**Background**

We run packaging lines and repair them ourselves. Small positioning axes on them use motors wired to a distant control cabinet. The long cables and separate encoders cause most of our stoppages. We need a brushless servo motor with its position encoder and controller built into one sealed unit.

**Goals**

- 0.69 N m continuously at 3,500 rpm in 40 °C air, with the housing no hotter than 100 °C, and 2.0 N m for 10 s.
- Up to 4,915 rpm without load.
- Absolute position within a turn, in 4,096 steps.
- Smooth slow motion: cogging below 0.02 N m.
- An Ethernet fieldbus passed on from drive to drive.
- After an emergency stop cuts motor power outside the drive, position and bus stay alive.
- Our workshop can replace failed electronics with hand tools, without opening the motor.

**Constraints**

- Supply: 48 V DC, 320 W continuous, 24 A for 10 s.
- Machine plate: 40 mm locating bore and four M5 threads on a 47.14 mm square. The plate seals the shaft side.
- Coupling: 8 mm bore, gripping 20 mm of shaft.
- Shaft load: 110 N radially, 12.5 mm in front of the plate's face, and 12 N axially towards the drive.
- Existing cables: two M8 four-pin for the bus, one M12 L-coded for supply, one M12 A-coded twelve-pin for signals, and USB micro-B for occasional set-up. All leave on one side.
- Room without cables: 62 mm wide, 80 mm high including ports, 190 mm behind the plate.
- Mass: at most 1.6 kg.
- Protection: IP65 with cables fitted, except at the shaft.
- Volume: 3,000 a year.
- Cost: upper middle of the market. Reliability and repair matter more than the lowest price.

The designer's answer:

**What the axis must survive**

Stations are distances behind the mounting face.

- Output is 0.69 N m × 366.5 rad/s = 253 W. The 320 W supply leaves 67 W for losses.
- The bearings' centres are at 5.1 and 97.5 mm. The 110 N load gives 110 × 110 / 92.4 = 131 N at the front bearing and 21 N at the rear.
- In 40 °C air the housing may rise by 60 K. Heat is the hardest limit.

**Fitting motor and controller into 62 × 80 × 190 mm**

1. **Electronics sit behind the motor.** On top of a 56 mm motor, 24 mm of height would remain. The ports take 13 mm, which leaves 11 mm. The top wall, the port inserts' bases, their board and its pins already need 4.5 + 4.5 + 1.6 + 1 = 11.6 mm. In line, the body is 56 mm square and 170 mm long.

2. **The shaft is driven directly.** A 3:1 gear would cut motor torque, but the motor would run at 10,500 rpm. With eight pole pairs that is 1,400 Hz in the iron, against 467 Hz now. It would also add wear and backlash.

**Getting the torque without overheating**

3. **The active length is 64 mm.** On a 27.2 mm rotor, 0.69 N m needs 9.3 kPa of shear at the surface, and the peak needs 27 kPa. The winding takes an estimated 7.6 A rms at rated torque. In delta with four parallel coils per phase, that is 1.10 A in each 0.475 mm wire. Copper loss is 12 coils × 1.10² × 0.93 ohm hot = 13.5 W. Half the length would at least double this and save about 5 W of iron loss. The housing would run some 17 K hotter.

4. **The magnets stand like spokes.** A pole has 5.3 mm of rotor surface, but two 6 mm magnet faces feed it. Surface magnets could offer only those 5.3 mm. Pockets open to the air gap, so no iron bridge shorts a magnet there.

5. **Two rotor packs stand 3.75° apart.** Twelve teeth and sixteen poles cog every 7.5°, so half a period makes the packs oppose each other. The same lamination serves both packs, because the rear pack is turned over. Its magnets must then go in the other way round.

6. **The stator is shrunk into an aluminium tube.** Interference is 0.08 mm cold and about 0.035 mm at 100 °C. A steel tube would keep its grip better, but the 200 g tube would weigh about 580 g and the drive 1.83 kg. A dowel and notch set the stator's angle, so the rigid motor plug meets its socket.

**Carrying the shaft load**

7. **The front bearing is the larger one.** It carries six times the rear one's load, so it is 8 × 28 × 9 mm and the rear is 8 × 22 × 7 mm. The front bearing is fixed. The rear one slides under a 15 N spring, which lets the housing grow with heat. Cold, the 12 N axial load doesn't overcome that spring. At 100 °C the aluminium grows about 0.1 mm more than the shaft. At 25 N/mm that leaves 12.5 N, a thin margin that 0.02 mm of tolerance uses up. With the seat's depth unchanged, the shim must therefore grow from 0.3 to at least 0.4 mm, which gives 15 N hot; the length tolerances must still be summed to set its final thickness.

8. **The shaft is hardened 420 stainless steel, 8 mm at the output.** Bending at the front bearing is 110 N × 17.6 mm / 50.3 mm³ = 38 MPa. Peak torque adds 20 MPa of shear. Even tripled for the bearing's press fit and the shoulder, the bending is about 115 MPa, against a fatigue limit above 300 MPa.

**Keeping water out and heat moving**

9. **The housing is five aluminium pieces.** Flange, tube, plate, box and cover each have open access for machining. One casting would save joints, but it needs costly tooling at 3,000 a year and still needs every bore machined. Two radial O-rings seal the tube and two face O-rings seal the box. Nine small ones seal the ports, their inserts and the service plug.

10. **The rear plate is also the heat sink.** Its raised land leaves 0.4 mm under the power board for a 0.5 mm thermal pad. Under 40 mm² of copper, the pad's resistance is 0.0004 / (3 × 0.00004) = 3.3 K/W.

**Ports, position and wiring**

11. **The connector board lies under the top wall.** Its inserts point straight up through the ports, so no harness is needed for them. The rear plate and the cover slot over its edges. Two brass lugs carry it and earth it.

12. **Position comes from a magnet on the rear shaft end.** A Hall sensor on the power board reads it through the plate. The magnet's face is 2.4 mm from the board, and the sensor takes part of that gap. An optical disc would have to be kept clean.

13. **Motor and logic have separate supplies.** The emergency stop can cut one while bus and position stay alive. A keyed plug carries the phases through the plate. Two supply leads and one loom hang in loops and plug into rear-facing sockets through the open rear.

**How the pieces are made**

- Flange and plate: turned from 6061-T6 bar, then milled. Bearing seat and spigot share the turned axis. The pilot is turned to 40 e8, which is 0.050 to 0.089 mm under 40 mm. A full 40 mm would have no play in the plate's bore, and at 100 °C the aluminium grows about 0.04 mm more than a steel plate as hot.
- Tube and box: extruded 6063-T6, sawn and machined. Their outlines stay constant along their length. After anodising, a laser marks the hot-surface sign, ISO 7010 W017, on both sides of each.
- Cover: milled from 6061-T6.
- Laminations: stamped, 0.35 mm in the stator and 0.5 mm in the rotor, whose flux is steady.
- Insulators and magnet holder: injection moulded, with 0.6° draft on most standing walls.
- Slot liners: extruded PPSU, cut to length.
- Service plug and balance rings: turned brass. Earth lugs: stamped brass.
- Slot wedges and thermal pad: die-cut.
- Circuit boards: FR4, etched, populated and reflowed.
- Shaft: turned, hardened and ground between centres.
- Bought: bearings, magnets, port housings and inserts, plugs, seals and screws.

**Assembly order**

1. Bond the stator stack. Fit insulators, pins and liners, wind the coils, add wedges and winding ring, and impregnate.
2. Press the dowel into the tube, warm the tube to 180 °C and shrink it over the stator.
3. Build both rotor packs, bond them to the shaft with the balance rings, balance, and press on the rear bearing.
4. Fit front bearing and circlip in the flange, then press in the rotor. Guide it into the stator with a mandrel in the rear centre hole.
5. Glue on the encoder magnet. Fit the rear plate with its spring, shim and seal.
6. Add pad, power board, spacers and control board.
7. Put the connector board in the box and screw the port housings down over its inserts. Slide the box on and screw it from the front.
8. Fasten the earth lugs, plug in the leads, close the cover, store the encoder offset and test.

**Replacing the electronics**

Switch off both supplies and let the drive cool. Take it off the machine and remove the cover. Unplug the leads and take out the two upper board screws. The four box screws are reached through the mounting holes with a driver shaft up to 3 mm thick and at least 106 mm long. The box then comes off, followed by the control and power boards. The rear plate stays on the motor; keep dirt out of its two openings. To free the connector board, unscrew the four thread-locked port housings. A new power board needs its encoder offset stored again.

**Check against the brief**

| Target | Verdict |
|---|---|
| 0.69 N m, housing at most 100 °C | To be tested. Copper 13.5 W + iron 10 W + electronics and bearings 5.5 W = 29 W; 29 W × an estimated 2.01 K/W + 40 °C = 98 °C, and the margin is smaller than the estimate's error. So hot a housing burns at a touch: it carries a hot-surface sign on both sides, and the machine's own guards must keep hands off it |
| 2.0 N m for 10 s | To be tested, with an estimated 22 A rms in the motor; the supply current limit below allows it up to 3,050 rpm at the very most, and hot contacts lower that; their derating must still be checked |
| 4,915 rpm | To be tested; estimated limit 5,400 rpm |
| 4,096 steps | To be tested at the final sensor gap |
| Cogging below 0.02 N m | To be tested; estimate 0.01 N m |
| Bus passed on | Met by two bus ports |
| Logic alive after a stop | Met by separate supplies |
| Electronics replaceable | Met, on the bench; the rear plate stays on, though its two openings are uncovered |
| 48 V, 320 W | 253 + 29 = 282 W, to be confirmed in the heat run |
| 24 A for 10 s | Missed: the supply contacts are rated 16 A and the time-lag fuse 15 A. The controller caps the supply current at 16 A, and before release this cap must be lowered to what the contacts stand when hot; even 16 A × 48 V = 768 W, less 13.5 W × (22 / 7.6)² + 15.5 W = 129 W of losses, gives 2.0 N m only up to 320 rad/s, or 3,050 rpm |
| Plate and coupling | Met: 40 e8 pilot for the 40 mm bore, 47.14 mm hole square, 22 mm of shaft beyond the pilot |
| Shaft loads | Met for shaft strength, about 115 MPa with notches against 300 MPa; preload when hot needs the thicker shim, and it and bearing life are to be tested |
| Existing cables | Port types met, all on the top side; check the supply insert's pin positions before ordering boards, and the cables' temperature rating against the hot housing |
| Room | Met: 56 mm wide, 69 mm high, 170 mm long |
| 1.6 kg | Met: 1.445 kg |
| IP65 | To be tested |
| 3,000 a year | Not shown: the chosen processes suit some 12 drives a working day, but cycle times for winding, bonding and machining must be worked out |
| Cost | Not costed; parts and labour must be priced at 3,000 a year and set against comparable drives |

The model below doesn't yet have a supply path for 24 A or the current cap's value for hot contacts. The first needs a connector beyond the existing M12 cable, and so the buyer's word; the second needs the contacts' derating curve. It also still has the 0.3 mm shim and the 12 mm scallops, which must change as described.

Trade-offs I accept:

- The box may reach about 95 °C inside, so its components need grades for 105 °C or more. The bus controller's grade must be confirmed.
- There is no brake chopper. Heavy loads need a shunt regulator at the machine's supply. This stays open until the buyer states the axes' inertia and whether one can be fitted.
- A centred M5 cap head of 8.5 mm clears the flange's scallop by only 0.07 mm. Knurled heads may rub, and so may plain ones, as the hole lets them sit 0.15 mm off centre. The scallops in flange and tube must go from 12 to 12.3 mm radius, or smaller heads be agreed with the buyer.
- The front bearing is bonded and the stator is shrunk in. Neither is a quick repair.

design.py (build123d, millimetres) builds the pieces and their assembly, and ends with product, the parts list, where each made piece names the folder of its shop programs. Its other words: bodies: what moves as one, the first standing still; joins: how the copies of a body hold; joints: a tree, each at 0 in the pose drawn; cables: drawn only; order: each copy with the way it comes from, and how far; show: about six seconds of the product at work; stands: false if it is held, hung or bolted down; mounted: what a wall, door or bench holds; in_place: wound, tied or threaded where it sits; yearly: how many are made in a year; spec: the ratings, loads, sizes and flows of such a product; drives: what moves each axis; tools: tool points with their payload. Part 1 of 2:

FILE: design.py
"""Integrated brushless servo drive, 56 mm square, 48 V: motor, absolute encoder and positioning controller in one sealed housing.

Pieces on the motor's axis have z along it, toward the rear, and y up. A station is a distance from the mounting face.
"""
import math

from build123d import *


# Housing
SIZE = 56
CORNER = 3.5
SCALLOP_AT, SCALLOP_R, SCALLOP_EDGE = 29, 12, 2
FLANGE_END, TUBE_END, PLATE_END, BOX_END, LENGTH = 11, 104.5, 108.5, 166.5, 170
EDGE, SEAM, LEAD = 0.3, 0.15, 0.5  # broken edge, edge at a seam, lead-in
TIE_X, TIE_Y = 22.6, 16  # M3 screws in the tube's ends
TIE_CLEAR, TIE_TAPPED = 3.2, 9.5
BOX_SCREW_AT = 24.3  # M2.5 screws in the box's ends
BOX_CLEAR, BOX_TAPPED = 2.7, 8
PITCH = {2.5: 0.45, 3: 0.5, 4: 0.7}

# Front flange
EAR = 5.5
MOUNT_SQUARE, MOUNT_HOLE = 47.14, 5.3  # NEMA 23's holes, ISO 273 fine for M5
PILOT_D, PILOT_L = 39.93, 3  # 40 e8
TIE_SINK_D, TIE_SINK = 6, 2.6
CLIP_GROOVE_D, CLIP_GROOVE_W = 29.4, 1.3  # DIN 472, 28 x 1.2
WEB_END, WEB_HOLE, FLANGE_ROOM_D = 12, 24, 44

# Spigots, each with a radial O-ring of 1.5 cord
SPIGOT_L, SPIGOT_PLAY = 4.5, 0.05
RING_CORD, RING_GROOVE_AT, RING_GROOVE_W, RING_GLAND = 1.5, 1.3, 2, 1.15
FRONT_BORE, STATOR_BORE, REAR_BORE = 49, 50, 50.3  # the stator passes clear of the rear seal's seat

# Bearings: bore, outside, width, inner ring's outside, outer ring's inside
FRONT_BEARING, FRONT_BEARING_AT = (8, 28, 9, 14.4, 22.8), 0.6  # 638-2Z
REAR_BEARING, REAR_BEARING_AT = (8, 22, 7, 12.2, 18.6), 94  # 608-2Z
BALLS = 7
SLIDE_PLAY = 0.02  # H7 seats: the front bearing is bonded in, the rear one floats
WAVE_OD, WAVE_ID, WAVE_T, WAVE_HIGH, WAVE_GAP = REAR_BEARING[1] + SLIDE_PLAY, 18, 0.25, 1.2, 10  # split, so that it clings in its seat and keeps the shim there
SHIM_OD, SHIM_ID, SHIM_T = 21.8, 17, 0.3
CLIP_T, CLIP_LUG, CLIP_WIDE, CLIP_HOLE, CLIP_GAP, CLIP_TURN = 1.2, 4.8, 2.9, 2, 5.4, 95

# Stacks
SHEET, SHEETS, STACK_AT = 0.35, 183, 23  # the stator's, thin for 470 Hz
CORE_SHEET, CORE_SHEETS = 0.5, 128  # the rotor's, whose flux is steady
STACK, CORE_L = SHEET * SHEETS, CORE_SHEET * CORE_SHEETS
STACK_END, CORE_END = STACK_AT + STACK, STACK_AT + CORE_L
BOND = 0.05  # play of a glued seat
SHRINK = 0.08  # the stator's interference in the tube, of which 0.035 is left at 100 C
PUNCH_R = 0.3

# Stator: 12 teeth. A slot's sizes are taken along its middle, a coil's along its tooth.
TEETH = 12
STATOR_ID, TOOTH_W, TIP_BACK, TIP_R, SLOT_FLOOR, SLOT_R, SLOT_MOUTH = 28, 2.8, 15.1, 0.8, 22.8, 1, 2.2
DOWEL_D, DOWEL_L, DOWEL_AT, DOWEL_TIP, DOWEL_GRIP = 2, 3, 84, 24.3, 0.02  # in the tube's underside; it clocks the stator
NOTCH_W, NOTCH_FLOOR = DOWEL_D + 0.1, DOWEL_TIP - 0.1
PEG_ANGLES, PEG_AT, PEG_HOLE, PEG_D, PEG_L = (90, 240, 300), 23.4, 1.4, 1.3, 2  # uneven, so that an insulator fits one way
INSULATOR_OD, INSULATOR_ID, INSULATOR_T, INSULATOR_WALL, INSULATOR_H, CHEEK_H, DRAFT = 48.2, 28.4, 1, 1, 4, 3, 0.6
LUG_ANGLES, LUG_W, LUG_T, LUG_H, LUG_TIP_W, LUG_TIP_H = (45, 165, 285), 4, 1.15, 5.5, 2, 1.5  # they carry the winding ring
TERMINAL_AT, TERMINAL_D, TERMINAL_L, TERMINAL_HOLE, TERMINAL_POST = 23.1, 1.05, 7, 1, (1.9, 2.4)
LINER_T, LINER_OPEN, WEDGE_W, WEDGE_T = 0.5, SLOT_MOUTH, 3.9, 0.3
COIL_FROM, COIL_TO, COIL_HEAD, NEEDLE_LANE, WRAP_H = 15.95, 22, 3, 1.6, 0.7  # the winder's needle is 1.2 wide
WINDING_L = STACK + 2 * INSULATOR_T
COIL_TURNS, COIL_WIRE = 47, 0.475
BEAD_D, BEAD_AT, BEAD_TOOTH, BEAD_LEGS, BEAD_LEG_D = 1.4, 18.5, 11, 1.6, 0.3  # winding thermistor

# Rotor: two packs, each with 16 magnets set like spokes
POLES, ROTOR_OD = 16, 27.2
SKEW = 180 / math.lcm(TEETH, POLES)  # between the packs: half a period of the cogging, which so cancels
PACK_SHEETS, PACK_L = CORE_SHEETS // 2, CORE_L / 2
MAGNET_FROM, MAGNET_L, MAGNET_W, MAGNET_T = 6.8, 31.5, 6, 1.8
POCKET_PLAY, POCKET_MOUTH = 0.1, 1  # play on a magnet's width and thickness
BALANCE_D, BALANCE_T, BALANCE_BORE = 26, 3, 10

# Shaft
SHAFT_OUT, OUTPUT_D = 25, 7.992  # 8 g5
JOURNAL_D, JOURNAL_FROM = 8.006, -2.5  # 8 k5
CENTRE_THREAD, CENTRE_MOUTH = 4, 4.6
CENTRE_TAPPED, LOAD_AT = 8, -12.5  # LOAD_AT: where the radial load is rated
RING_SEAT_D, SHOULDER_EDGE, CORE_D, KEY_W, KEY_FLOOR = BALANCE_BORE - BOND, 0.1, 12, 3, 5.1
STUB_D, STUB_FROM, SHAFT_END = 5, 101.5, 104.8
REAR_CENTRE_D, REAR_CENTRE_MOUTH, REAR_CENTRE_DEEP = 1.6, 3.35, 3.4  # DIN 332-A, for grinding and for the mandrel that guides the rotor in

# Encoder
HOLDER_D, HOLDER_L, HOLDER_SOCKET, HOLDER_R, HOLDER_PLAY = 8.4, 6.9, 3.4, 0.3, 0.1
TARGET_D, TARGET_T = 6, 2.5

# Rear plate
HUB_D, HUB_AT, ENCODER_HOLE = 27, 93.5, 12
SEAT_END = REAR_BEARING_AT + REAR_BEARING[2] + WAVE_HIGH + SHIM_T
POST_H, POST_D, LEDGE_W, LEDGE_T = 2.3, 5.5, 30, 2
PAD_T, PAD_SQUEEZE, PAD_W, PAD_FROM, PAD_TO = 0.5, 0.1, 33.4, -24, -7.3
LAND_H, LAND_W, LAND_R = POST_H - PAD_T + PAD_SQUEEZE, 34, 3
SPACER_X, SPACER_Y, SPACER_L, SPACER_AF, SPACER_STUD, SPACER_TAPPED = 20.3, 10, 12, 5, 6, 5.2
WINDOW_Y, WINDOW_L, WINDOW_W = -18.3, 20, 6.4  # the motor plug meets its socket here

# Countersunk screws to ISO 14581
HEAD_M3, HEAD_M25, HEAD_RIM = 5.5, 4.7, 0.4
SINK_M25 = 5.6
SINK_M3, SINK_STEP = 6, 0.3  # the countersink begins under a step, so that the box lies flat over the heads
SUNK_M3, SUNK_M25 = SINK_STEP + (SINK_M3 - HEAD_M3) / 2 - HEAD_RIM, (SINK_M25 - HEAD_M25) / 2 - HEAD_RIM

# Electronics box and cover
WALL, TOP_WALL, ROOM_CUT, ROOM_R, ROOM_PLAY = 3, 4.5, 42.5, 3, 0.3  # ROOM_CUT: x + y along the room's cut corners
SEAL_AT, SEAL_CUT, SEAL_R, SEAL_CORD, SEAL_GROOVE_W, SEAL_GROOVE = 26.5, 44.6, 4, 1, 1.5, 0.75  # the groove's middle
COVER_SPIGOT, COVER_POCKET, COVER_RIM = 1.5, 3, 2.5
BUS_AT, BUS_SIDE, M12_AT, M12_SIDE, PLUG_AT = 116, 15.3, 136.5, 13.3, 151
PORT_CORD, PORT_SINK, PORT_SINK_OVER = 1, 0.75, 2.6  # O-ring seat at each port
PORTS = [(BUS_AT, -BUS_SIDE, 8, 0.5), (BUS_AT, BUS_SIDE, 8, 0.5), (M12_AT, -M12_SIDE, 12, 1), (M12_AT, M12_SIDE, 12, 1), (PLUG_AT, 0, 12, 1)]  # station, side, thread, pitch

# Port housings to IEC 61076-2, and the service plug
HEX_H = 3
M8_AF, M8_CORNERS, M8_BARREL, M8_H = 12.5, 13.8, 9, 8.4
M8_MATE, M8_NOSE, M8_DEEP = 8, 5.4, 7  # the cable plug's thread, the insert that it goes over, and its room
M12_AF, M12_CORNERS, M12_H, M12_NECK, M12_MOUTH, M12_LIP = 16, 18, 13, 10.8, 8.5, 2
M12_MATE, M12_DEEP = 8.3, 9  # room for the cable plug's nose
M12_THREAD, M12_RIDGES = 4.6, 7  # M12 x 1 for the cable plug's nut: where it begins, and its turns, drawn as rings
NECK_R = 0.4
M8_STEM, M12_STEM, INSERT_FLOAT = 5.8, 9.1, 0.3  # each insert floats in its housing on an O-ring
M8_BASE, BASE_RELIEF_D, BASE_RELIEF = 8, 8.8, 1.5  # an M8 insert's base, and the relief for it in the room's cut corner
M8_INSERT_RING, M12_INSERT_RING, INSERT_RING_AT = (5, 0.8), (8, 1), 2.2  # bore and cord; height over the housing's tail
INSERT_EARS = (15, 4, 1.5)  # they stop an M12 insert under the box's top wall
HEX_TURNS = [15, -37, -35, -3]  # where each housing comes tight
PLUG_D, PLUG_RIM, PLUG_H, PLUG_SLOT, PLUG_SLOT_DEEP, PLUG_TURN = 16, 2.3, 4.2, 1.5, 1.8, 42
PLUG_STEM, PLUG_HOLLOW_D, PLUG_HOLLOW, PLUG_NECK_D, PLUG_NECK = 5.2, 9, 4.8, 10.6, 1.1
PLUG_COLLAR, PLUG_RING = 0.7, 11.5  # the O-ring is stretched over the collar and stays on the plug
USB_H = 8  # its mouth lies 1 under the box's top, so that a cable's grip stays outside

# Circuit boards
PCB, PCB_R, PCB_HOLE, PIN_OUT, HOLE_OVER = 1.6, 1, 2.7, 1, 0.25
RING_OD, RING_ID, RING_AT = 49.2, 29, STACK_END + LUG_H
BOARD_HALF, BOARD_TOP, BOARD_CUT = 24, 15, 41
POWER_AT = PLATE_END + POST_H
CONTROL_AT = POWER_AT + PCB + SPACER_L
SUPPLY_X, SUPPLY_NOTCH = 21, (4.6, 9)  # the supply leads leave the power board here and pass the control board
DECK_Y, DECK_FROM, DECK_TO, DECK_W, DECK_PLAY = 17.4, 109, 166, 45, 0.3  # connector board
DECK_MIDDLE, DECK_SLOT = DECK_Y + PCB / 2, PCB + 2 * DECK_PLAY
EARTH_T, EARTH_W, EARTH_HOLE, EARTH_PIN_W, EARTH_PINS_X = 0.8, 6, 3.1, 1, (-2.1, 0.5)  # two lugs carry and earth the connector board

# Contacts: x, y, diameter
MOTOR_PINS = [(2.8 * k, 0, 0.6 if k % 2 else 1.5) for k in range(-2, 3)]  # U, thermistor, V, thermistor, W
SUPPLY_PINS = [(-2.5, 0, 1.6), (2.5, 0, 1.6)]
STACK_PINS = [(2 * k - 9, y, 0.6) for k in range(10) for y in (-1, 1)]
USB_PINS = [(0.65 * (k - 2), 0.5 - k % 2, 0.2) for k in range(5)] + [(-3.6, 0.3, 1), (3.6, 0.3, 1)]  # micro-B


def on_circle(radius, angle):
    return radius * math.cos(math.radians(angle)), radius * math.sin(math.radians(angle))


BUS_PINS = [(1.7, -0.5, 0.7), (1.075, 1.45, 0.7), (-1.7, -0.5, 0.7), (-1.075, 1.45, 0.7)]  # IEC 61076-2-104
POWER_PINS = [(*on_circle(2.7, a), 1.5) for a in (110, 188, 262, 340)] + [(*on_circle(2.9, 45), 1.5)]  # IEC 61076-2-111, L-code: 1 to 4, and FE at the rim
L_KEY, EARTH_LEADS = (2.2, 0.9, 6.5), 1  # the code's L-shaped key: leg, thickness, height; FE makes contact first
IO_PINS = [(*on_circle(3, 40 * k + 20), 0.5) for k in range(9)] + [(*on_circle(1.1, 120 * k), 0.5) for k in range(3)]

# Inner plugs: length, width, socket's height, height when plugged
MOTOR_PLUG, MOTOR_PLUG_GAP = (15.2, 5.2, 8, POWER_AT - RING_AT - PCB), 0.8  # rigid, from the winding ring to the power board
SUPPLY_PLUG, SUPPLY_AT, SUPPLY_SIDE, SUPPLY_TAIL = (10.4, 5.2, 8, 14), 145.2, 6.6, 1.2  # under the connector board, facing the rear
LOOM_PLUG, LOOM_AT, LOOM_X, LOOM_Y = (13, 4.4, 4, 7), 146, -11, 0.4  # likewise, and on the control board
STACKER_Y, STACKER_SOCKET = 11.5, (20, 4, 4.3)
PLUG_WALL, PLUG_GRIP = 0.7, 0.01
SUPPLY_WIRE, LOOM_D, LOOP_Y, BEND = 2, 3, -19, 3.3  # the leads hang in a service loop; BEND: their least radius, in diameters

UP = (Align.CENTER, Align.CENTER, Align.MIN)
DOWN = (Align.CENTER, Align.CENTER, Align.MAX)
ROOM_HALF, CEILING = SIZE / 2 - WALL, SIZE / 2 - TOP_WALL
INSERT_BASE = CEILING - DECK_Y - PCB
M12_FLOOR = INSERT_BASE + TOP_WALL + M12_H - M12_DEEP


def corners(x, y):
    return [(x, y), (-x, y), (-x, -y), (x, -y)]


TIES, BOX_SCREWS, SPACERS = corners(TIE_X, TIE_Y), corners(BOX_SCREW_AT, BOX_SCREW_AT), corners(SPACER_X, SPACER_Y)
MOUNTS = corners(MOUNT_SQUARE / 2, MOUNT_SQUARE / 2)
TOOTH_ANGLES, HALF_SLOT = [360 * k / TEETH for k in range(TEETH)], 180 / TEETH


# Outlines and features that several pieces share

def square_outline():
    with BuildSketch(mode=Mode.PRIVATE) as outline:
        RectangleRounded(SIZE, SIZE, CORNER)
    return outline.sketch


def scalloped_outline():
    with BuildSketch(mode=Mode.PRIVATE) as outline:
        Rectangle(SIZE, SIZE)
        with Locations(*corners(SCALLOP_AT, SCALLOP_AT)):
            Circle(SCALLOP_R, mode=Mode.SUBTRACT)
        fillet(outline.vertices(), SCALLOP_EDGE)
    return outline.sketch


def octagon(half, top, cut, radius):
    """A square of that half width, ending at y = top, whose corners are cut along x + y = cut and rounded."""
    with BuildSketch(mode=Mode.PRIVATE) as outline:
        with Locations((0, (top - half) / 2)):
            Rectangle(2 * half, top + half)
        Rectangle(cut * math.sqrt(2), cut * math.sqrt(2), rotation=45, mode=Mode.INTERSECT)
        fillet(outline.vertices(), radius)
    return outline.sketch


def room_outline(inset=0):
    return octagon(ROOM_HALF - inset, CEILING - inset, ROOM_CUT - inset * math.sqrt(2), ROOM_R)


def seal_outline(outset=0):
    return octagon(SEAL_AT + outset, SEAL_AT + outset, SEAL_CUT + outset * math.sqrt(2), SEAL_R + outset)


def half_section(points):
    """The (radius, z) outline of a round piece, to revolve about z."""
    with BuildSketch(Plane.XZ, mode=Mode.PRIVATE) as section:
        with BuildLine():
            Polyline(*points, close=True)
        make_face()
    return section.sketch


def spigot_points(bore, root, way):
    """A spigot's outside with its O-ring groove and lead-in, from its root at z = root, toward +z or -z."""
    r, floor = (bore - SPIGOT_PLAY) / 2, bore / 2 - RING_GLAND
    groove_end = RING_GROOVE_AT + RING_GROOVE_W
    steps = [(r, 0), (r, RING_GROOVE_AT), (floor, RING_GROOVE_AT), (floor, groove_end), (r, groove_end), (r, SPIGOT_L - LEAD), (r - LEAD, SPIGOT_L)]
    return [(radius, root + way * z) for radius, z in steps]


def drill_depth(d, tapped):
    return tapped + 3 * PITCH[d]


def tapped_hole(d, tapped):
    """A blind tapped hole from z = 0 down, with its countersunk mouth and the tap drill's end."""
    core, drilled = (d - PITCH[d]) / 2, drill_depth(d, tapped)
    with BuildPart(mode=Mode.PRIVATE) as hole:
        revolve(half_section([(0, 0), (d / 2 + 0.1, 0), (d / 2, -0.1), (d / 2, -tapped), (core, -tapped), (core, -drilled), (0, -drilled - 0.6 * core)]), Axis.Z)
    return hole.part


def deck_slot(deep):
    """The slot for an edge of the connector board, from z = 0 down, with its lead-in."""
    half = DECK_SLOT / 2
    with BuildPart(mode=Mode.PRIVATE) as slot:
        with BuildSketch(Plane.YZ):
            Polygon((half + EDGE, 0), (-half - EDGE, 0), (-half, -EDGE), (-half, -deep), (half, -deep), (half, -EDGE), align=None)
        extrude(amount=SIZE / 2, both=True)
    return slot.part


def facing_front(z):
    """A work plane at z whose holes run toward the rear."""
    return Plane((0, 0, z), x_dir=(1, 0, 0), z_dir=(0, 0, -1))


def rim(part, z):
    """The outer edges of the largest flat face at z."""
    return max((f for f in part.faces().filter_by(Plane.XY) if abs(f.center().Z - z) < 1e-4), key=lambda f: f.area).outer_wire().edges()


# Housing

def make_front_flange():
    seat, seat_end = (FRONT_BEARING[1] + SLIDE_PLAY) / 2, FRONT_BEARING_AT + FRONT_BEARING[2]
    groove, groove_at, nose = CLIP_GROOVE_D / 2, FRONT_BEARING_AT - CLIP_GROOVE_W, FLANGE_END + SPIGOT_L
    with BuildPart() as flange:
        extrude(square_outline(), EAR)
        chamfer(rim(flange, 0), EDGE)
        extrude(scalloped_outline().moved(Pos(0, 0, EAR)), FLANGE_END - EAR)
        revolve(half_section([(0, -PILOT_L), (PILOT_D / 2 - EDGE, -PILOT_L), (PILOT_D / 2, EDGE - PILOT_L), (PILOT_D / 2, 0), (0, 0)]), Axis.Z)
        revolve(half_section([(0, FLANGE_END), *spigot_points(FRONT_BORE, FLANGE_END, 1), (0, nose)]), Axis.Z)
        revolve(half_section([
            (0, -PILOT_L), (seat + EDGE, -PILOT_L), (seat, EDGE - PILOT_L), (seat, groove_at), (groove, groove_at), (groove, FRONT_BEARING_AT), (seat, FRONT_BEARING_AT),
            (seat, seat_end), (WEB_HOLE / 2, seat_end), (WEB_HOLE / 2, WEB_END), (FLANGE_ROOM_D / 2, WEB_END), (FLANGE_ROOM_D / 2, nose), (0, nose)]), Axis.Z, mode=Mode.SUBTRACT)
        with Locations(facing_front(0)):
            with Locations(*MOUNTS):
                Hole(MOUNT_HOLE / 2, EAR)
            with Locations(*TIES):
                CounterBoreHole(TIE_CLEAR / 2, TIE_SINK_D / 2, TIE_SINK, FLANGE_END)
    return flange.part


def make_motor_tube():
    length, shoulder, seat_end = TUBE_END - FLANGE_END, STACK_AT - FLANGE_END, STACK_END - FLANGE_END
    front, seat, rear = FRONT_BORE / 2, STATOR_BORE / 2, REAR_BORE / 2
    with BuildPart() as tube:
        extrude(scalloped_outline(), length)
        chamfer(rim(tube, 0) + rim(tube, length), SEAM)
        revolve(half_section([(0, 0), (front + EDGE, 0), (front, 1), (front, shoulder), (seat, shoulder), (seat, seat_end), (rear, seat_end + 1),
                              (rear, length - 1), (rear + EDGE, length), (0, length)]), Axis.Z, mode=Mode.SUBTRACT)
        with Locations(facing_front(0), Plane.XY.offset(length)):
            with Locations(*TIES):
                add(tapped_hole(3, TIE_TAPPED), mode=Mode.SUBTRACT)
        with Locations(Plane((0, -SIZE / 2, DOWEL_AT - FLANGE_END), z_dir=(0, -1, 0))):
            CounterSinkHole((DOWEL_D - DOWEL_GRIP) / 2, DOWEL_D / 2 + EDGE, SIZE / 2 - DOWEL_TIP, 90)
    return tube.part


def land_outline():
    """The heat sink under the whole bridge, with an arm to each lower post; its edges locate the box."""
    reach = ROOM_HALF - ROOM_PLAY
    with BuildSketch(mode=Mode.PRIVATE) as outline:
        with Locations((0, -SPACER_Y)):
            SlotOverall(2 * reach, POST_D)
            Rectangle(LAND_W, reach - SPACER_Y, align=(Align.CENTER, Align.MAX))
        fillet([v for v in outline.vertices() if abs(v.X) < SPACER_X], LAND_R)
    return outline.sketch


def posts_outline():
    """Four posts for the spacers."""
    post = ROOM_HALF - ROOM_PLAY - SPACER_X + POST_D / 2
    with BuildSketch(mode=Mode.PRIVATE) as outline:
        with Locations(*corners(SPACER_X + (post - POST_D) / 2, SPACER_Y)):
            SlotOverall(post, POST_D)
    return outline.sketch


def ledge_outline():
    """Its slot holds the connector board's front edge."""
    with BuildSketch(mode=Mode.PRIVATE) as outline:
        with Locations((0, DECK_Y - LEDGE_T)):
            RectangleRounded(LEDGE_W, CEILING - ROOM_PLAY - DECK_Y + LEDGE_T, 1, align=(Align.CENTER, Align.MIN))
    return outline.sketch


def window_outline(outset=0):
    with BuildSketch(mode=Mode.PRIVATE) as outline:
        with Locations((0, WINDOW_Y)):
            SlotOverall(WINDOW_L + 2 * outset, WINDOW_W + 2 * outset)
    return outline.sketch


def make_rear_plate():
    thick, hub, seat_end, seat = PLATE_END - TUBE_END, HUB_AT - TUBE_END, SEAT_END - TUBE_END, (REAR_BEARING[1] + SLIDE_PLAY) / 2
    with BuildPart() as plate:
        extrude(square_outline(), thick)
        chamfer(rim(plate, 0) + rim(plate, thick), SEAM)
        revolve(half_section([(0, 0), *spigot_points(REAR_BORE, 0, -1), (HUB_D / 2, -SPIGOT_L), (HUB_D / 2, hub + LEAD), (HUB_D / 2 - LEAD, hub), (0, hub)]), Axis.Z)
        extrude(land_outline().moved(Pos(0, 0, thick)), LAND_H)
        extrude(posts_outline().moved(Pos(0, 0, thick)), POST_H)
        extrude(ledge_outline().moved(Pos(0, 0, thick)), POST_H)
        with Locations((0, DECK_MIDDLE, thick + POST_H)):
            add(deck_slot(POST_H), mode=Mode.SUBTRACT)
        revolve(half_section([(0, hub), (seat + LEAD, hub), (seat, hub + LEAD), (seat, seat_end), (ENCODER_HOLE / 2, seat_end), (ENCODER_HOLE / 2, thick), (0, thick)]), Axis.Z, mode=Mode.SUBTRACT)
        extrude(window_outline().moved(Pos(0, 0, -SPIGOT_L)), SPIGOT_L + thick + LAND_H, mode=Mode.SUBTRACT)
        mouths = [e for e in plate.edges(Select.LAST) if e.bounding_box().size.Z < 1e-4]
        chamfer(ShapeList(mouths).group_by(Axis.Z)[0] + ShapeList(mouths).group_by(Axis.Z)[-1], LEAD)
        with Locations(facing_front(0)):
            with Locations(*BOX_SCREWS):
                CounterSinkHole(BOX_CLEAR / 2, SINK_M25 / 2, thick, 90)
        with Locations(*[(x, y, thick - SINK_STEP) for x, y in TIES]):
            CounterSinkHole(TIE_CLEAR / 2, SINK_M3 / 2, thick - SINK_STEP, 90)
        with Locations(*[(x, y, thick + POST_H) for x, y in SPACERS]):
            add(tapped_hole(2.5, SPACER_TAPPED), mode=Mode.SUBTRACT)
    return plate.part


def make_electronics_box():
    length = BOX_END - PLATE_END
    with BuildPart() as box:
        extrude(square_outline(), length)
        chamfer(rim(box, 0) + rim(box, length), SEAM)
        extrude(room_outline(), length, mode=Mode.SUBTRACT)
        chamfer([edge for end in (0, -1) for edge in box.faces().sort_by(Axis.Z)[end].inner_wires()[0].edges()], EDGE)
        with BuildSketch(Plane.XY, Plane.XY.offset(length - SEAL_GROOVE)):
            add(seal_outline(SEAL_GROOVE_W / 2))
            add(seal_outline(-SEAL_GROOVE_W / 2), mode=Mode.SUBTRACT)
        extrude(amount=SEAL_GROOVE, mode=Mode.SUBTRACT)
        with Locations(facing_front(0), Plane.XY.offset(length)):
            with Locations(*BOX_SCREWS):
                add(tapped_hole(2.5, BOX_TAPPED), mode=Mode.SUBTRACT)
        for station, side, thread, _ in PORTS:
            with Locations(Plane((side, SIZE / 2, station - PLATE_END), z_dir=(0, 1, 0))):
                CounterBoreHole(thread / 2, (thread + PORT_SINK_OVER) / 2, PORT_SINK, TOP_WALL + 1)
        with Locations(*[Plane((side, CEILING, station - PLATE_END), z_dir=(0, 1, 0)) for station, side, _, _ in PORTS[:2]]):
            Cylinder(BASE_RELIEF_D / 2, BASE_RELIEF, align=DOWN, mode=Mode.SUBTRACT)
    return box.part


def cover_pocket_outline():
    half = ROOM_HALF - ROOM_PLAY - COVER_RIM
    return octagon(half, DECK_Y - COVER_RIM, ROOM_CUT - (ROOM_PLAY + COVER_RIM) * math.sqrt(2), 2 * ROOM_R)


def make_rear_cover():
    thick = LENGTH - BOX_END
    with BuildPart() as cover:
        extrude(square_outline(), thick)
        chamfer(rim(cover, thick), EDGE)
        chamfer(rim(cover, 0), SEAM)
        extrude(room_outline(ROOM_PLAY), -COVER_SPIGOT)
        chamfer(rim(cover, -COVER_SPIGOT), EDGE)
        with Locations(Pos(0, DECK_MIDDLE) * facing_front(-COVER_SPIGOT).location):
            add(deck_slot(COVER_SPIGOT), mode=Mode.SUBTRACT)
        extrude(cover_pocket_outline().moved(Pos(0, 0, -COVER_SPIGOT)), COVER_POCKET, mode=Mode.SUBTRACT)
        with Locations(*[(x, y, thick) for x, y in BOX_SCREWS]):
            CounterSinkHole(BOX_CLEAR / 2, SINK_M25 / 2, thick, 90)
    return cover.part


def plug_crown_radius():
    rise = PLUG_H - PLUG_RIM
    return ((PLUG_D / 2) ** 2 + rise ** 2) / (2 * rise)


def make_service_plug():
    stem, neck, neck_end = PORTS[-1][2] / 2, PLUG_NECK_D / 2, -PLUG_COLLAR - PLUG_NECK
    with BuildPart() as plug:
        with BuildSketch(Plane.XZ):
            with BuildLine():
                Polyline((0, PLUG_H), (0, PLUG_HOLLOW - PLUG_STEM), (PLUG_HOLLOW_D / 2, PLUG_HOLLOW - PLUG_STEM), (PLUG_HOLLOW_D / 2, -PLUG_STEM), (stem - 0.7, -PLUG_STEM),
                         (stem, 0.7 - PLUG_STEM), (stem, neck_end), (neck, neck_end), (neck, -PLUG_COLLAR), (stem, -PLUG_COLLAR), (stem, 0), (PLUG_D / 2, 0), (PLUG_D / 2, PLUG_RIM))
                RadiusArc((PLUG_D / 2, PLUG_RIM), (0, PLUG_H), -plug_crown_radius())
            make_face()
        revolve(axis=Axis.Z)
        with Locations((0, 0, PLUG_H - PLUG_SLOT_DEEP)):
            Box(PLUG_D + 1, PLUG_SLOT, PLUG_H, align=UP, mode=Mode.SUBTRACT)
    return plug.part


# Stator

def slot_outline(inset=0):
    """The slot on +x without its mouth, that far inside the iron."""
    half = math.radians(HALF_SLOT)
    flank = [(x, x * math.tan(half) - (TOOTH_W / 2 + inset) / math.cos(half)) for x in (TIP_BACK + inset, SLOT_FLOOR - inset)]
    with BuildSketch(mode=Mode.PRIVATE) as slot:
        Polygon(*[(x, -y) for x, y in flank], *flank[::-1], align=None)
        fillet(slot.vertices().group_by(Axis.X)[-1], SLOT_R - inset)
        fillet(slot.vertices().group_by(Axis.X)[0], TIP_R - inset)
    return slot.sketch


def slots_outline():
    with BuildSketch(mode=Mode.PRIVATE) as slots:
        with PolarLocations(0, TEETH, HALF_SLOT):
            add(slot_outline())
        with PolarLocations(TIP_BACK, TEETH, HALF_SLOT):
            Rectangle(2 * SLOT_MOUTH, SLOT_MOUTH)
    return slots.sketch


def toothed_outline(outside, bore):
    """The yoke and its teeth, with a tooth on +x."""
    with BuildSketch(mode=Mode.PRIVATE) as outline:
        Circle(outside / 2)
        add(slots_outline(), mode=Mode.SUBTRACT)
        Circle(bore / 2, mode=Mode.SUBTRACT)
    return outline.sketch


def notch_outline():
    """Behind the lowest tooth; it runs over the tube's dowel."""
    with BuildSketch(mode=Mode.PRIVATE) as notch:
        with Locations((0, -NOTCH_FLOOR)):
            RectangleRounded(NOTCH_W, NOTCH_W / 2 + PUNCH_R, PUNCH_R, align=(Align.CENTER, Align.MAX))
    return notch.sketch


def around(radius, angles):
    return [Rot(0, 0, angle) * Pos(radius, 0) for angle in angles]


def make_stator_lamination():
    with BuildPart() as lamination:
        with BuildSketch():
            add(toothed_outline(STATOR_BORE + SHRINK, STATOR_ID))
            add(notch_outline(), mode=Mode.SUBTRACT)
            with Locations(*around(PEG_AT, PEG_ANGLES)):
                Circle(PEG_HOLE / 2, mode=Mode.SUBTRACT)
        extrude(amount=SHEET)
    return lamination.part


def make_end_insulator():
    outer, inner, lean = INSULATOR_OD / 2, INSULATOR_OD / 2 - INSULATOR_WALL, (INSULATOR_H - INSULATOR_T) * math.tan(math.radians(DRAFT))
    face, lug_at = Plane.XY.offset(INSULATOR_T), SLOT_FLOOR + BOND + LUG_T / 2
    with BuildPart() as insulator:
        extrude(toothed_outline(INSULATOR_OD, INSULATOR_ID), INSULATOR_T)
        revolve(half_section([(inner, INSULATOR_T), (outer, INSULATOR_T), (outer - lean, INSULATOR_H), (inner + lean, INSULATOR_H)]), Axis.Z)
        with BuildSketch(face):  # a cheek on each tooth keeps its coil out of the bore
            add(toothed_outline(2 * TIP_BACK - BOND, INSULATOR_ID))
        extrude(amount=CHEEK_H, taper=DRAFT)
        with BuildSketch(face):  # a post behind each coil takes a terminal pin
            with PolarLocations(TERMINAL_AT - BOND, TEETH):
                Rectangle(*TERMINAL_POST)
        extrude(amount=INSULATOR_H - INSULATOR_T, taper=DRAFT)
        with Locations((0, 0, INSULATOR_H)):
            with PolarLocations(TERMINAL_AT, TEETH):
                Hole(TERMINAL_HOLE / 2, INSULATOR_H - INSULATOR_T)
        with BuildSketch(face):
            with Locations(*around(lug_at, LUG_ANGLES)):
                Rectangle(LUG_T, LUG_W)
        extrude(amount=LUG_H - INSULATOR_T, taper=DRAFT)
        with BuildSketch(Plane.XY.offset(LUG_H)):  # one lug's tip clocks the winding ring
            with Locations(*around(lug_at, LUG_ANGLES[:1])):
                Rectangle(LUG_T - 3 * BOND, LUG_TIP_W)
        extrude(amount=LUG_TIP_H, taper=DRAFT)
        with Locations(*around(PEG_AT, PEG_ANGLES)):
            Cylinder(PEG_D / 2, PEG_L, align=DOWN)
    return insulator.part


def make_terminal_pin():
    with BuildPart() as pin:
        Cylinder(TERMINAL_D / 2, TERMINAL_L, align=UP)
        chamfer(pin.edges().filter_by(GeomType.CIRCLE), EDGE)
    return pin.part


def make_slot_liner():
    """It covers the slot's floor, both flanks and the backs of both tooth tips."""
    with BuildPart() as liner:
        with BuildSketch():
            add(slot_outline())
            add(slot_outline(LINER_T), mode=Mode.SUBTRACT)
            with Locations((TIP_BACK, 0)):
                Rectangle(LINER_OPEN, LINER_OPEN, mode=Mode.SUBTRACT)
        extrude(amount=WINDING_L)
    return liner.part


def wedge_outline():
    with BuildSketch(mode=Mode.PRIVATE) as outline:
        Rectangle(WEDGE_W, WINDING_L, align=(Align.CENTER, Align.MIN))
        chamfer(outline.vertices(), LEAD)
    return outline.sketch


def make_slot_wedge():
    """Pushed in between the liner's lips and the finished coils, it closes the slot."""
    with BuildPart() as wedge:
        extrude(wedge_outline(), WEDGE_T)
    return wedge.part


def make_coil():
    """Wound round the tooth on +x; the stack runs from z = 0. The wire comes from this tooth's terminal pin and runs on, uncut, to the next."""
    half, head = math.radians(HALF_SLOT), STACK + INSULATOR_T + COIL_HEAD
    with BuildPart() as coil:
        for radius in (COIL_FROM, COIL_TO):
            with BuildSketch(Plane((radius, 0, STACK / 2), x_dir=(0, 1, 0), z_dir=(1, 0, 0))):
                RectangleRounded(2 * radius * math.tan(half) - NEEDLE_LANE / math.cos(half), WINDING_L + 2 * COIL_HEAD, COIL_HEAD)
        loft()
        with Locations((0, 0, STACK / 2)):
            Box(2 * SLOT_FLOOR, TOOTH_W + 2 * LINER_T, WINDING_L, mode=Mode.SUBTRACT)
            with Locations(*around(SLOT_FLOOR, (-HALF_SLOT, HALF_SLOT))):  # the outer turns bed on the liners' floors
                Box(2 * LINER_T, SLOT_FLOOR / 2, WINDING_L, mode=Mode.SUBTRACT)
        for k, angle in enumerate(TOOTH_ANGLES[:2]):
            root, pin = Vector(COIL_TO - 1.5, k, head), Vector(*on_circle(TERMINAL_AT, angle), STACK + INSULATOR_H + WRAP_H / 2 + k * (WRAP_H + BOND))
            with Locations(Plane(root, z_dir=pin - root)):
                Cylinder(COIL_WIRE / 2, (pin - root).length, align=UP)
            with Locations(pin):
                Cylinder(TERMINAL_D / 2 + COIL_WIRE, WRAP_H)
                Cylinder(TERMINAL_D / 2, 2 * WRAP_H, mode=Mode.SUBTRACT)
    return coil.part


def make_thermistor():
    with BuildPart() as thermistor:
        Box(BEAD_D, BEAD_LEGS + BEAD_D, BEAD_D, align=UP)
        fillet(thermistor.edges(), 0.4)
        with Locations((0, -BEAD_LEGS / 2, BEAD_D / 2), (0, BEAD_LEGS / 2, BEAD_D / 2)):
            Cylinder(BEAD_LEG_D / 2, BEAD_D / 2 + PCB + PIN_OUT, align=UP)
    return thermistor.part


# Shaft

def make_shaft():
    front, rear = FRONT_BEARING_AT + FRONT_BEARING[2], REAR_BEARING_AT
    out, journal, seat, core, stub = OUTPUT_D / 2, JOURNAL_D / 2, RING_SEAT_D / 2, CORE_D / 2, STUB_D / 2
    with BuildPart() as shaft:
        revolve(half_section([
            (0, -SHAFT_OUT), (out - LEAD, -SHAFT_OUT), (out, LEAD - SHAFT_OUT), (out, JOURNAL_FROM), (journal, JOURNAL_FROM), (journal, front),
            (seat - SHOULDER_EDGE, front), (seat, front + SHOULDER_EDGE), (seat, STACK_AT), (core, STACK_AT), (core, CORE_END - EDGE), (core - EDGE, CORE_END), (seat, CORE_END),
            (seat, rear - SHOULDER_EDGE), (seat - SHOULDER_EDGE, rear), (journal, rear), (journal, STUB_FROM - LEAD), (journal - EDGE, STUB_FROM), (stub, STUB_FROM),
            (stub, SHAFT_END - EDGE), (stub - EDGE, SHAFT_END), (0, SHAFT_END)]), Axis.Z)
        with Locations(facing_front(-SHAFT_OUT)):  # DIN 332-D centre hole
            add(tapped_hole(CENTRE_THREAD, CENTRE_TAPPED), mode=Mode.SUBTRACT)
            Cone(0, CENTRE_MOUTH / 2, CENTRE_MOUTH / 2 / math.tan(math.radians(30)), align=DOWN, mode=Mode.SUBTRACT)
        with Locations((0, 0, SHAFT_END)):
            CounterSinkHole(REAR_CENTRE_D / 2, REAR_CENTRE_MOUTH / 2, REAR_CENTRE_DEEP, 60)
        with Locations((0, KEY_FLOOR, STACK_AT)):
            Box(KEY_W, CORE_D, CORE_L, align=(Align.CENTER, Align.MIN, Align.MIN), mode=Mode.SUBTRACT)
    return shaft.part


# Rotor core and encoder magnet

def rotor_bore_outline():
    with BuildSketch(mode=Mode.PRIVATE) as bore:
        Circle((CORE_D + BOND) / 2)
        with Locations((0, KEY_FLOOR + 2 * BOND)):
            RectangleRounded(KEY_W - BOND, CORE_D, PUNCH_R, align=(Align.CENTER, Align.MIN), mode=Mode.SUBTRACT)
    return bore.sketch


def pockets_outline():
    """Open to the air gap, so that no iron shorts a magnet; two lips keep it in. They lie half the skew off the key, and the rear pack is turned over."""
    with BuildSketch(mode=Mode.PRIVATE) as pockets:
        with PolarLocations(MAGNET_FROM + MAGNET_W / 2, POLES, SKEW / 2):
            RectangleRounded(MAGNET_W + POCKET_PLAY, MAGNET_T + POCKET_PLAY, PUNCH_R)
        with PolarLocations(ROTOR_OD / 2 - POCKET_MOUTH / 3, POLES, SKEW / 2):
            Rectangle(POCKET_MOUTH, POCKET_MOUTH)
    return pockets.sketch


def make_rotor_lamination():
    with BuildPart() as lamination:
        with BuildSketch():
            Circle(ROTOR_OD / 2)
            add(rotor_bore_outline(), mode=Mode.SUBTRACT)
            add(pockets_outline(), mode=Mode.SUBTRACT)
        extrude(amount=CORE_SHEET)
    return lamination.part


def make_rotor_magnet():
    with BuildPart() as magnet:
        Box(MAGNET_W, MAGNET_T, MAGNET_L, align=UP)
        chamfer(magnet.edges().filter_by(Axis.Z), 0.2)
    return magnet.part


def make_balance_ring():
    with BuildPart() as ring:
        Cylinder(BALANCE_D / 2, BALANCE_T, align=UP)
        Hole(BALANCE_BORE / 2)
        chamfer(ring.edges().filter_by(GeomType.CIRCLE), EDGE)
    return ring.part


def make_magnet_holder():
    outer, socket, pocket, lean = HOLDER_D / 2, (STUB_D + HOLDER_PLAY) / 2, (TARGET_D + HOLDER_PLAY) / 2, HOLDER_L * math.tan(math.radians(DRAFT))
    floor = HOLDER_L - TARGET_T
    with BuildPart() as holder:
        revolve(half_section([(0, HOLDER_SOCKET), (socket, HOLDER_SOCKET), (socket, LEAD), (socket + EDGE, 0), (outer - lean, 0), (outer, HOLDER_L),
                              (pocket + 0.2, HOLDER_L), (pocket, HOLDER_L - EDGE), (pocket, floor), (0, floor)]), Axis.Z)
        fillet(rim(holder, HOLDER_SOCKET) + rim(holder, floor), HOLDER_R)
    return holder.part


def make_encoder_magnet():
    with BuildPart() as magnet:
        Cylinder(TARGET_D / 2, TARGET_T, align=UP)
        chamfer(magnet.edges().filter_by(GeomType.CIRCLE), 0.2)
    return magnet.part


# Bearings and what holds them

def ball_row(bore, outside):
    """Pitch radius and radius of a bearing's balls."""
    return (bore + outside) / 4, (outside - bore) / 7


def make_inner_ring(bore, outside, width, inner, outer):
    pitch, ball = ball_row(bore, outside)
    with BuildPart() as ring:
        Cylinder(inner / 2, width, align=UP)
        Hole(bore / 2)
        chamfer(ring.edges().filter_by(GeomType.CIRCLE).sort_by(SortBy.RADIUS)[:2], EDGE)
        with Locations((0, 0, width / 2)):
            Torus(pitch, ball + 0.02, mode=Mode.SUBTRACT)
    return ring.part


def make_outer_ring(bore, outside, width, inner, outer):
    """With its balls and both pressed shields."""
    (pitch, ball), lip, crimp = ball_row(bore, outside), inner / 2 + 0.02, outer / 2
    face = [(crimp, 1.1), (lip, 1.1), (lip, 0.7), (lip + 0.4, 0.7), (lip + 0.8, 0.3), (crimp - 1.6, 0.3), (crimp - 1.2, 0.8), (crimp - 0.9, 0.8), (crimp - 0.7, 0.25),
            (crimp - 0.2, 0.25), (crimp, 0.6), (crimp, 0), (outside / 2 - EDGE, 0), (outside / 2, EDGE)]
    with BuildPart() as ring:
        revolve(half_section(face + [(r, width - z) for r, z in face[::-1]]), Axis.Z)
        with Locations((0, 0, width / 2)):
            with PolarLocations(pitch, BALLS, 90):
                Sphere(ball, rotation=(0, 0, 90))
    return ring.part


def make_circlip():
    outer = CLIP_GROOVE_D / 2
    reach, across = outer - CLIP_LUG + CLIP_HOLE, CLIP_GAP / 2 + CLIP_HOLE
    turn = math.asin(across / reach)
    with BuildPart() as clip:
        with BuildSketch() as flat:
            Circle(outer + CLIP_WIDE)
            with Locations((0, -0.2 * CLIP_WIDE)):
                Circle(outer - 0.8 * CLIP_WIDE, mode=Mode.SUBTRACT)
            with Locations(Rot(0, 0, math.degrees(turn))):
                with Locations((-CLIP_GAP / 4, -outer)):
                    Rectangle(2 * CLIP_HOLE + CLIP_GAP / 2, 2 * CLIP_LUG)
            mirror(about=Plane.YZ)
            Circle(outer, mode=Mode.INTERSECT)
            Rectangle(CLIP_GAP, 2 * outer, align=(Align.CENTER, Align.MAX), mode=Mode.SUBTRACT)
            fillet(flat.vertices(), 0.2 * CLIP_WIDE)
            with Locations(*[(side * across, -reach * math.cos(turn)) for side in (-1, 1)]):
                Circle(CLIP_HOLE / 2, mode=Mode.SUBTRACT)
        extrude(amount=CLIP_T)
    return clip.part


def make_wave_spring():
    wave, turns = (WAVE_HIGH - WAVE_T) / 2, range(WAVE_GAP // 2, 360, WAVE_GAP)
    rims = [Edge.make_spline([(*on_circle(d / 2, a), wave + wave * math.cos(math.radians(3 * a))) for a in turns]) for d in (WAVE_ID, WAVE_OD)]
    with BuildPart() as spring:
        extrude(Face.make_surface_from_curves(*rims), amount=WAVE_T, dir=(0, 0, 1))
    return spring.part


def make_shim():
    with BuildPart() as shim:
        Cylinder(SHIM_OD / 2, SHIM_T, align=UP)
        Hole(SHIM_ID / 2)
    return shim.part


# Seals and the thermal pad

def make_o_ring(bore, cord):
    with BuildPart() as ring:
        Torus((bore + cord) / 2, cord / 2)
    return ring.part


def make_box_seal():
    """O-ring 58 x 1, stretched 2% round its groove's inner wall."""
    outset = (SEAL_CORD - SEAL_GROOVE_W) / 2
    with BuildPart() as seal:
        with BuildSketch(Plane.XZ):
            with Locations((SEAL_AT + outset, 0)):
                Circle(SEAL_CORD / 2)
        sweep(path=seal_outline(outset).face().outer_wire())
    return seal.part


def pad_outline():
    """It lies under all six transistors, and goes all round the motor socket as the window's gasket."""
    with BuildSketch(mode=Mode.PRIVATE) as outline:
        with Locations((0, PAD_TO)):
            Rectangle(PAD_W, PAD_TO - PAD_FROM, align=(Align.CENTER, Align.MAX))
        fillet(outline.vertices(), 1.5)
        add(window_outline(LEAD), mode=Mode.SUBTRACT)
    return outline.sketch


def make_thermal_pad():
    with BuildPart() as pad:
        extrude(pad_outline(), PAD_T)
    return pad.part


# Circuit boards, bare

def shifted(pins, x, y, turn=0):
    c, s = on_circle(1, turn)
    return [(x + u * c - v * s, y + u * s + v * c, d) for u, v, d in pins]


COIL_PINS = [(*on_circle(TERMINAL_AT, angle), TERMINAL_D) for angle in TOOTH_ANGLES]
PHASE_PINS, LEAD_PINS = shifted(MOTOR_PINS, 0, WINDOW_Y), shifted(SUPPLY_PINS, SUPPLY_X, 0, -90)
BEAD_PINS = shifted([(BEAD_AT, -BEAD_LEGS / 2, BEAD_LEG_D), (BEAD_AT, BEAD_LEGS / 2, BEAD_LEG_D)], 0, 0, TOOTH_ANGLES[BEAD_TOOTH])
DECK_PINS = {  # the connector board has x along the axis
    "bus in": shifted(BUS_PINS, BUS_AT, BUS_SIDE), "bus out": shifted(BUS_PINS, BUS_AT, -BUS_SIDE),
    "io": shifted(IO_PINS, M12_AT, -M12_SIDE), "power": shifted(POWER_PINS, M12_AT, M12_SIDE),
    "usb": shifted(USB_PINS, PLUG_AT, 0), "supply": shifted(SUPPLY_PINS, SUPPLY_AT - SUPPLY_TAIL, SUPPLY_SIDE, -90),
    **{name: [(CONTROL_AT + PCB + EARTH_T / 2, side * (SPACER_X + x), EARTH_PIN_W + EDGE) for x in EARTH_PINS_X] for name, side in (("far lug", 1), ("near lug", -1))}}


def bare_board(outline, pins, screws=()):
    with BuildPart() as board:
        with BuildSketch():
            add(outline)
            for x, y, d in pins:
                with Locations((x, y)):
                    Circle((d + HOLE_OVER) / 2, mode=Mode.SUBTRACT)
            for place in screws:
                with Locations(place):
                    Circle(PCB_HOLE / 2, mode=Mode.SUBTRACT)
        extrude(amount=PCB)
    return board.part


def winding_ring_outline():
    with BuildSketch(mode=Mode.PRIVATE) as outline:
        Circle(RING_OD / 2)
        Circle(RING_ID / 2, mode=Mode.SUBTRACT)
        with Locations(*around(RING_OD / 2, LUG_ANGLES[:1])):
            RectangleRounded(RING_OD - 2 * SLOT_FLOOR + 2 * EDGE, LUG_TIP_W + 0.4, 0.5, mode=Mode.SUBTRACT)
    return outline.sketch


def make_winding_ring():
    return bare_board(winding_ring_outline(), COIL_PINS + BEAD_PINS + PHASE_PINS)


def stack_board_outline(notch=None):
    with BuildSketch(mode=Mode.PRIVATE) as outline:
        with Locations((0, BOARD_TOP)):
            Rectangle(2 * BOARD_HALF, BOARD_TOP + BOARD_HALF, align=(Align.CENTER, Align.MAX))
        Rectangle(BOARD_CUT * math.sqrt(2), BOARD_CUT * math.sqrt(2), rotation=45, mode=Mode.INTERSECT)
        if notch:
            with Locations((BOARD_HALF, 0)):
                Rectangle(*notch, align=(Align.MAX, Align.CENTER), mode=Mode.SUBTRACT)
        fillet(outline.vertices(), PCB_R)
    return outline.sketch


def power_board_outline():
    return stack_board_outline()


def control_board_outline():
    return stack_board_outline(SUPPLY_NOTCH)


def connector_board_outline():
    with BuildSketch(mode=Mode.PRIVATE) as outline:
        with Locations(((DECK_FROM + DECK_TO) / 2, 0)):
            RectangleRounded(DECK_TO - DECK_FROM, DECK_W, 2 * PCB_R)
    return outline.sketch


def make_power_board():
    return bare_board(power_board_outline(), PHASE_PINS + LEAD_PINS + shifted(STACK_PINS, 0, STACKER_Y), SPACERS)


def make_control_board():
    return bare_board(control_board_outline(), shifted(STACK_PINS, 0, STACKER_Y), SPACERS)


def make_connector_board():
    return bare_board(connector_board_outline(), [pin for pins in DECK_PINS.values() for pin in pins])


def earth_lug_outline():
    """Its eye lies under a board screw, its shoulders under the connector board, and its two pins are soldered into it."""
    shoulder = DECK_Y - SPACER_Y
    with BuildSketch(mode=Mode.PRIVATE) as outline:
        Circle(EARTH_W / 2)
        Rectangle(EARTH_W, shoulder, align=(Align.CENTER, Align.MIN))
        with Locations(*[(x, shoulder) for x in EARTH_PINS_X]):
            Rectangle(EARTH_PIN_W, PCB + PIN_OUT / 2, align=(Align.CENTER, Align.MIN))
        fillet(outline.vertices().group_by(Axis.Y)[-1], PUNCH_R)
    return outline.sketch


def make_earth_lug():
    with BuildPart() as lug:
        extrude(earth_lug_outline(), EARTH_T)
        Hole(EARTH_HOLE / 2)
    return lug.part


# Ports; an insert stands on its board at z = 0, a housing on the box

def pin_field(pins, low, high):
    with BuildPart(mode=Mode.PRIVATE) as field:
        for x, y, d in pins:
            with Locations((x, y, low)):
                Cylinder(d / 2, high - low, align=UP)
    return field.part


def port_hexagon(flats, across):
    with BuildPart(mode=Mode.PRIVATE) as hexagon:
        with BuildSketch():
            RegularPolygon(flats / 2, 6, major_radius=False)
        extrude(amount=HEX_H)
        revolve(half_section([(0, 0), (across / 2, 0), (across / 2, HEX_H - LEAD), (flats / 2 - 0.1, HEX_H), (0, HEX_H)]), Axis.Z, mode=Mode.INTERSECT)
    return hexagon.part

def make_m8_housing():
    tail, barrel, bore, crest = PORTS[0][2] / 2, M8_BARREL / 2, M8_STEM / 2 + INSERT_FLOAT, M8_MATE / 2 - 0.4  # M8 x 1 for the cable plug, at its crests
    with BuildPart() as housing:
        add(port_hexagon(M8_AF, M8_CORNERS))
        revolve(half_section([(0, -TOP_WALL), (tail - EDGE, -TOP_WALL), (tail, EDGE - TOP_WALL), (tail, 1), (barrel, 1), (barrel, M8_H - 0.2), (barrel - 0.2, M8_H), (0, M8_H)]), Axis.Z)
        fillet(neck_of(housing), NECK_R)
        revolve(half_section([(0, -TOP_WALL), (bore + EDGE, -TOP_WALL), (bore, EDGE - TOP_WALL), (bore, M8_H - M8_DEEP), (crest, M8_H - M8_DEEP), (crest, M8_H - EDGE),
                              (crest + EDGE, M8_H), (0, M8_H)]), Axis.Z, mode=Mode.SUBTRACT)
    return housing.part


def make_m12_housing():
    (_, _, d, pitch), root, bore, mouth, lead = PORTS[2], M12_NECK / 2, M12_STEM / 2 + INSERT_FLOAT, M12_MOUTH / 2, 0.4
    ridge = [(root, -pitch / 2), (d / 2, -pitch / 8), (d / 2, 0), (root, 3 * pitch / 8)]
    ridges = [(r, M12_THREAD + k * pitch + z) for k in range(M12_RIDGES + 1) for r, z in ridge]
    with BuildPart() as housing:
        add(port_hexagon(M12_AF, M12_CORNERS))
        revolve(half_section([(0, -TOP_WALL), (d / 2 - lead, -TOP_WALL), (d / 2, lead - TOP_WALL), (d / 2, 1), (root, 1), *ridges, (root, M12_H - EDGE), (root - EDGE, M12_H), (0, M12_H)]), Axis.Z)
        fillet(neck_of(housing), NECK_R)
        revolve(half_section([(0, -TOP_WALL), (bore + lead, -TOP_WALL), (bore, lead - TOP_WALL), (bore, M12_H - M12_LIP), (mouth, M12_H - M12_LIP), (mouth, M12_H - 0.2),
                              (mouth + 0.2, M12_H), (0, M12_H)]), Axis.Z, mode=Mode.SUBTRACT)
    return housing.part


def neck_of(housing):
    """Where the barrel stands on the hexagon."""
    return housing.edges().filter_by(GeomType.CIRCLE).filter_by_position(Axis.Z, HEX_H, HEX_H).sort_by(SortBy.RADIUS)[0]


def stem_points(d, ring):
    """An insert's stem from its base up to the end of its O-ring's groove, which squeezes the cord by a fifth."""
    cord, middle = ring[1], INSERT_BASE + INSERT_RING_AT
    floor, low, high = d / 2 + INSERT_FLOAT - 0.8 * cord, middle - 0.7 * cord, middle + 0.7 * cord
    return [(d / 2, INSERT_BASE), (d / 2, low), (floor, low), (floor, high), (d / 2, high)]


def make_m8_insert():
    """Four socket contacts in a carrier over which the housing is screwed."""
    mouth, stem, nose = INSERT_BASE + TOP_WALL + M8_H, M8_STEM / 2, M8_NOSE / 2
    top, floor = mouth - 0.8, mouth - M8_DEEP
    with BuildPart() as insert:
        revolve(half_section([(0, 0), (M8_BASE / 2, 0), (M8_BASE / 2, INSERT_BASE), *stem_points(M8_STEM, M8_INSERT_RING), (stem, floor - EDGE), (nose, floor), (nose, top - 0.1), (nose - 0.1, top), (0, top)]), Axis.Z)
        with Locations(*[(x, y, top) for x, y, _ in BUS_PINS]):
            CounterSinkHole(0.5, 0.65, 6)
        add(pin_field(BUS_PINS, -PCB - PIN_OUT, 0))
    return insert.part


def m12_carrier(pins):
    """The carrier of a male insert, without its code."""
    stem, mate, top = M12_STEM / 2, M12_MATE / 2, M12_FLOOR + M12_DEEP - M12_LIP - 0.2
    with BuildPart(mode=Mode.PRIVATE) as carrier:
        revolve(half_section([(0, 0), (5, 0), (5, INSERT_BASE), *stem_points(M12_STEM, M12_INSERT_RING), (stem, top - LEAD), (stem - 0.1, top), (mate + 0.1, top), (mate, top - EDGE),
                              (mate, M12_FLOOR), (0, M12_FLOOR)]), Axis.Z)
        with Locations((0, 0, INSERT_BASE)):
            Box(*INSERT_EARS, align=DOWN)
        add(pin_field(pins, 0, M12_FLOOR), mode=Mode.SUBTRACT)
    return carrier.part


def make_signal_insert():
    """A-code, IEC 61076-2-101: a key at the rim."""
    with BuildPart() as insert:
        add(m12_carrier(IO_PINS))
        with Locations((M12_MATE / 2 - EDGE, 0, M12_FLOOR)):
            Box(0.8, 0.8, L_KEY[2], align=UP)
    return insert.part


def make_supply_insert():
    """L-code, IEC 61076-2-111: an L-shaped key in the middle."""
    leg, thick, high = L_KEY
    with BuildPart() as insert:
        add(m12_carrier(POWER_PINS))
        with BuildSketch(Plane.XY.offset(M12_FLOOR)):
            Rectangle(leg, leg)
            with Locations((thick, thick)):
                Rectangle(leg, leg, mode=Mode.SUBTRACT)
        extrude(amount=high)
    return insert.part


def make_m12_contacts(pins, leading=()):
    tip = M12_FLOOR + M12_DEEP - 2.5
    with BuildPart() as contacts:
        add(pin_field(pins, -PCB - PIN_OUT, tip))
        if leading:
            add(pin_field(leading, tip, tip + EARTH_LEADS))
    return contacts.part


# Inner plugs and sockets

def keyed_outline(length, width):
    """Two cut corners let the plug in one way only."""
    with BuildSketch(mode=Mode.PRIVATE) as outline:
        Rectangle(length, width)
        chamfer(outline.vertices().group_by(Axis.Y)[-1], width / 4)
    return outline.sketch


def make_socket(size, pins=()):
    length, width, high, _ = size
    with BuildPart() as socket:
        extrude(keyed_outline(length, width), high)
        extrude(keyed_outline(length - 2 * PLUG_WALL, width - 2 * PLUG_WALL).moved(Pos(0, 0, 1)), high, mode=Mode.SUBTRACT)
        chamfer(socket.faces().sort_by(Axis.Z)[-1].inner_wires()[0].edges(), EDGE)
        if pins:
            add(pin_field(pins, -PCB - PIN_OUT, 0))
    return socket.part


def make_supply_socket():
    """It lies on its board, with its pins bent at a right angle."""
    with BuildPart() as socket:
        add(make_socket(SUPPLY_PLUG))
        for x, _, d in SUPPLY_PINS:
            with Locations((x, 0)):
                Box(d, d + EDGE, SUPPLY_TAIL + d / 2 + EDGE, align=DOWN)
            with Locations(Plane((x, 0, -SUPPLY_TAIL), z_dir=(0, -1, 0))):
                Cylinder(d / 2, SUPPLY_PLUG[1] / 2 + PCB + PIN_OUT, align=UP)
    return socket.part


def make_plug(size, pins=(), gap=0):
    """As it sits in its socket. A plug between two boards has pins, and a gap that takes up their spacing."""
    length, width, high, plugged = size
    wall, nose = PLUG_WALL - PLUG_GRIP, 1.2 + gap
    with BuildPart() as plug:
        extrude(keyed_outline(length - 2 * wall, width - 2 * wall).moved(Pos(0, 0, nose)), high + gap - nose)
        chamfer(rim(plug, nose), LEAD)
        extrude(keyed_outline(length, width).moved(Pos(0, 0, high + gap)), plugged - high - gap)
        chamfer(rim(plug, plugged), EDGE)
        if pins:
            add(pin_field(pins, plugged, plugged + PCB + PIN_OUT))
    return plug.part


def make_usb_socket():
    """USB micro-B, upright."""
    with BuildPart() as socket:
        extrude(keyed_outline(7.5, 2.5), USB_H)
        with BuildSketch(Plane.XY.offset(USB_H - 3.6)):
            add(keyed_outline(6.9, 1.85))
            with Locations((0, -0.3)):
                Rectangle(5, 0.6, mode=Mode.SUBTRACT)
        extrude(amount=4, mode=Mode.SUBTRACT)
        Box(8.6, 2.5, 1, align=UP)
        add(pin_field(USB_PINS, -PCB - PIN_OUT / 2, 0))
    return socket.part


def make_stacking_header():
    length, width, socket = STACKER_SOCKET
    with BuildPart() as header:
        with Locations((0, 0, 0), (0, 0, SPACER_L - socket - 2.2)):
            Box(length, width, 2, align=UP)
        add(pin_field(STACK_PINS, -PCB - PIN_OUT, SPACER_L - 1))
    return header.part


def make_stacking_socket():
    length, width, high = STACKER_SOCKET
    with BuildPart() as socket:
        Box(length, width, high, align=UP)
        with Locations(*[(x, y, high) for x, y, _ in STACK_PINS]):
            CounterSinkHole(STACK_PINS[0][2] / 2, 0.6, high - 0.7)
        add(pin_field(STACK_PINS, -PCB - PIN_OUT, 0))
    return socket.part


# Fasteners

def six_lobe(across):
    with BuildSketch(mode=Mode.PRIVATE) as recess:
        Circle(across / 2)
        with PolarLocations(0.56 * across, 6):
            Circle(0.2 * across, mode=Mode.SUBTRACT)
    return recess.sketch
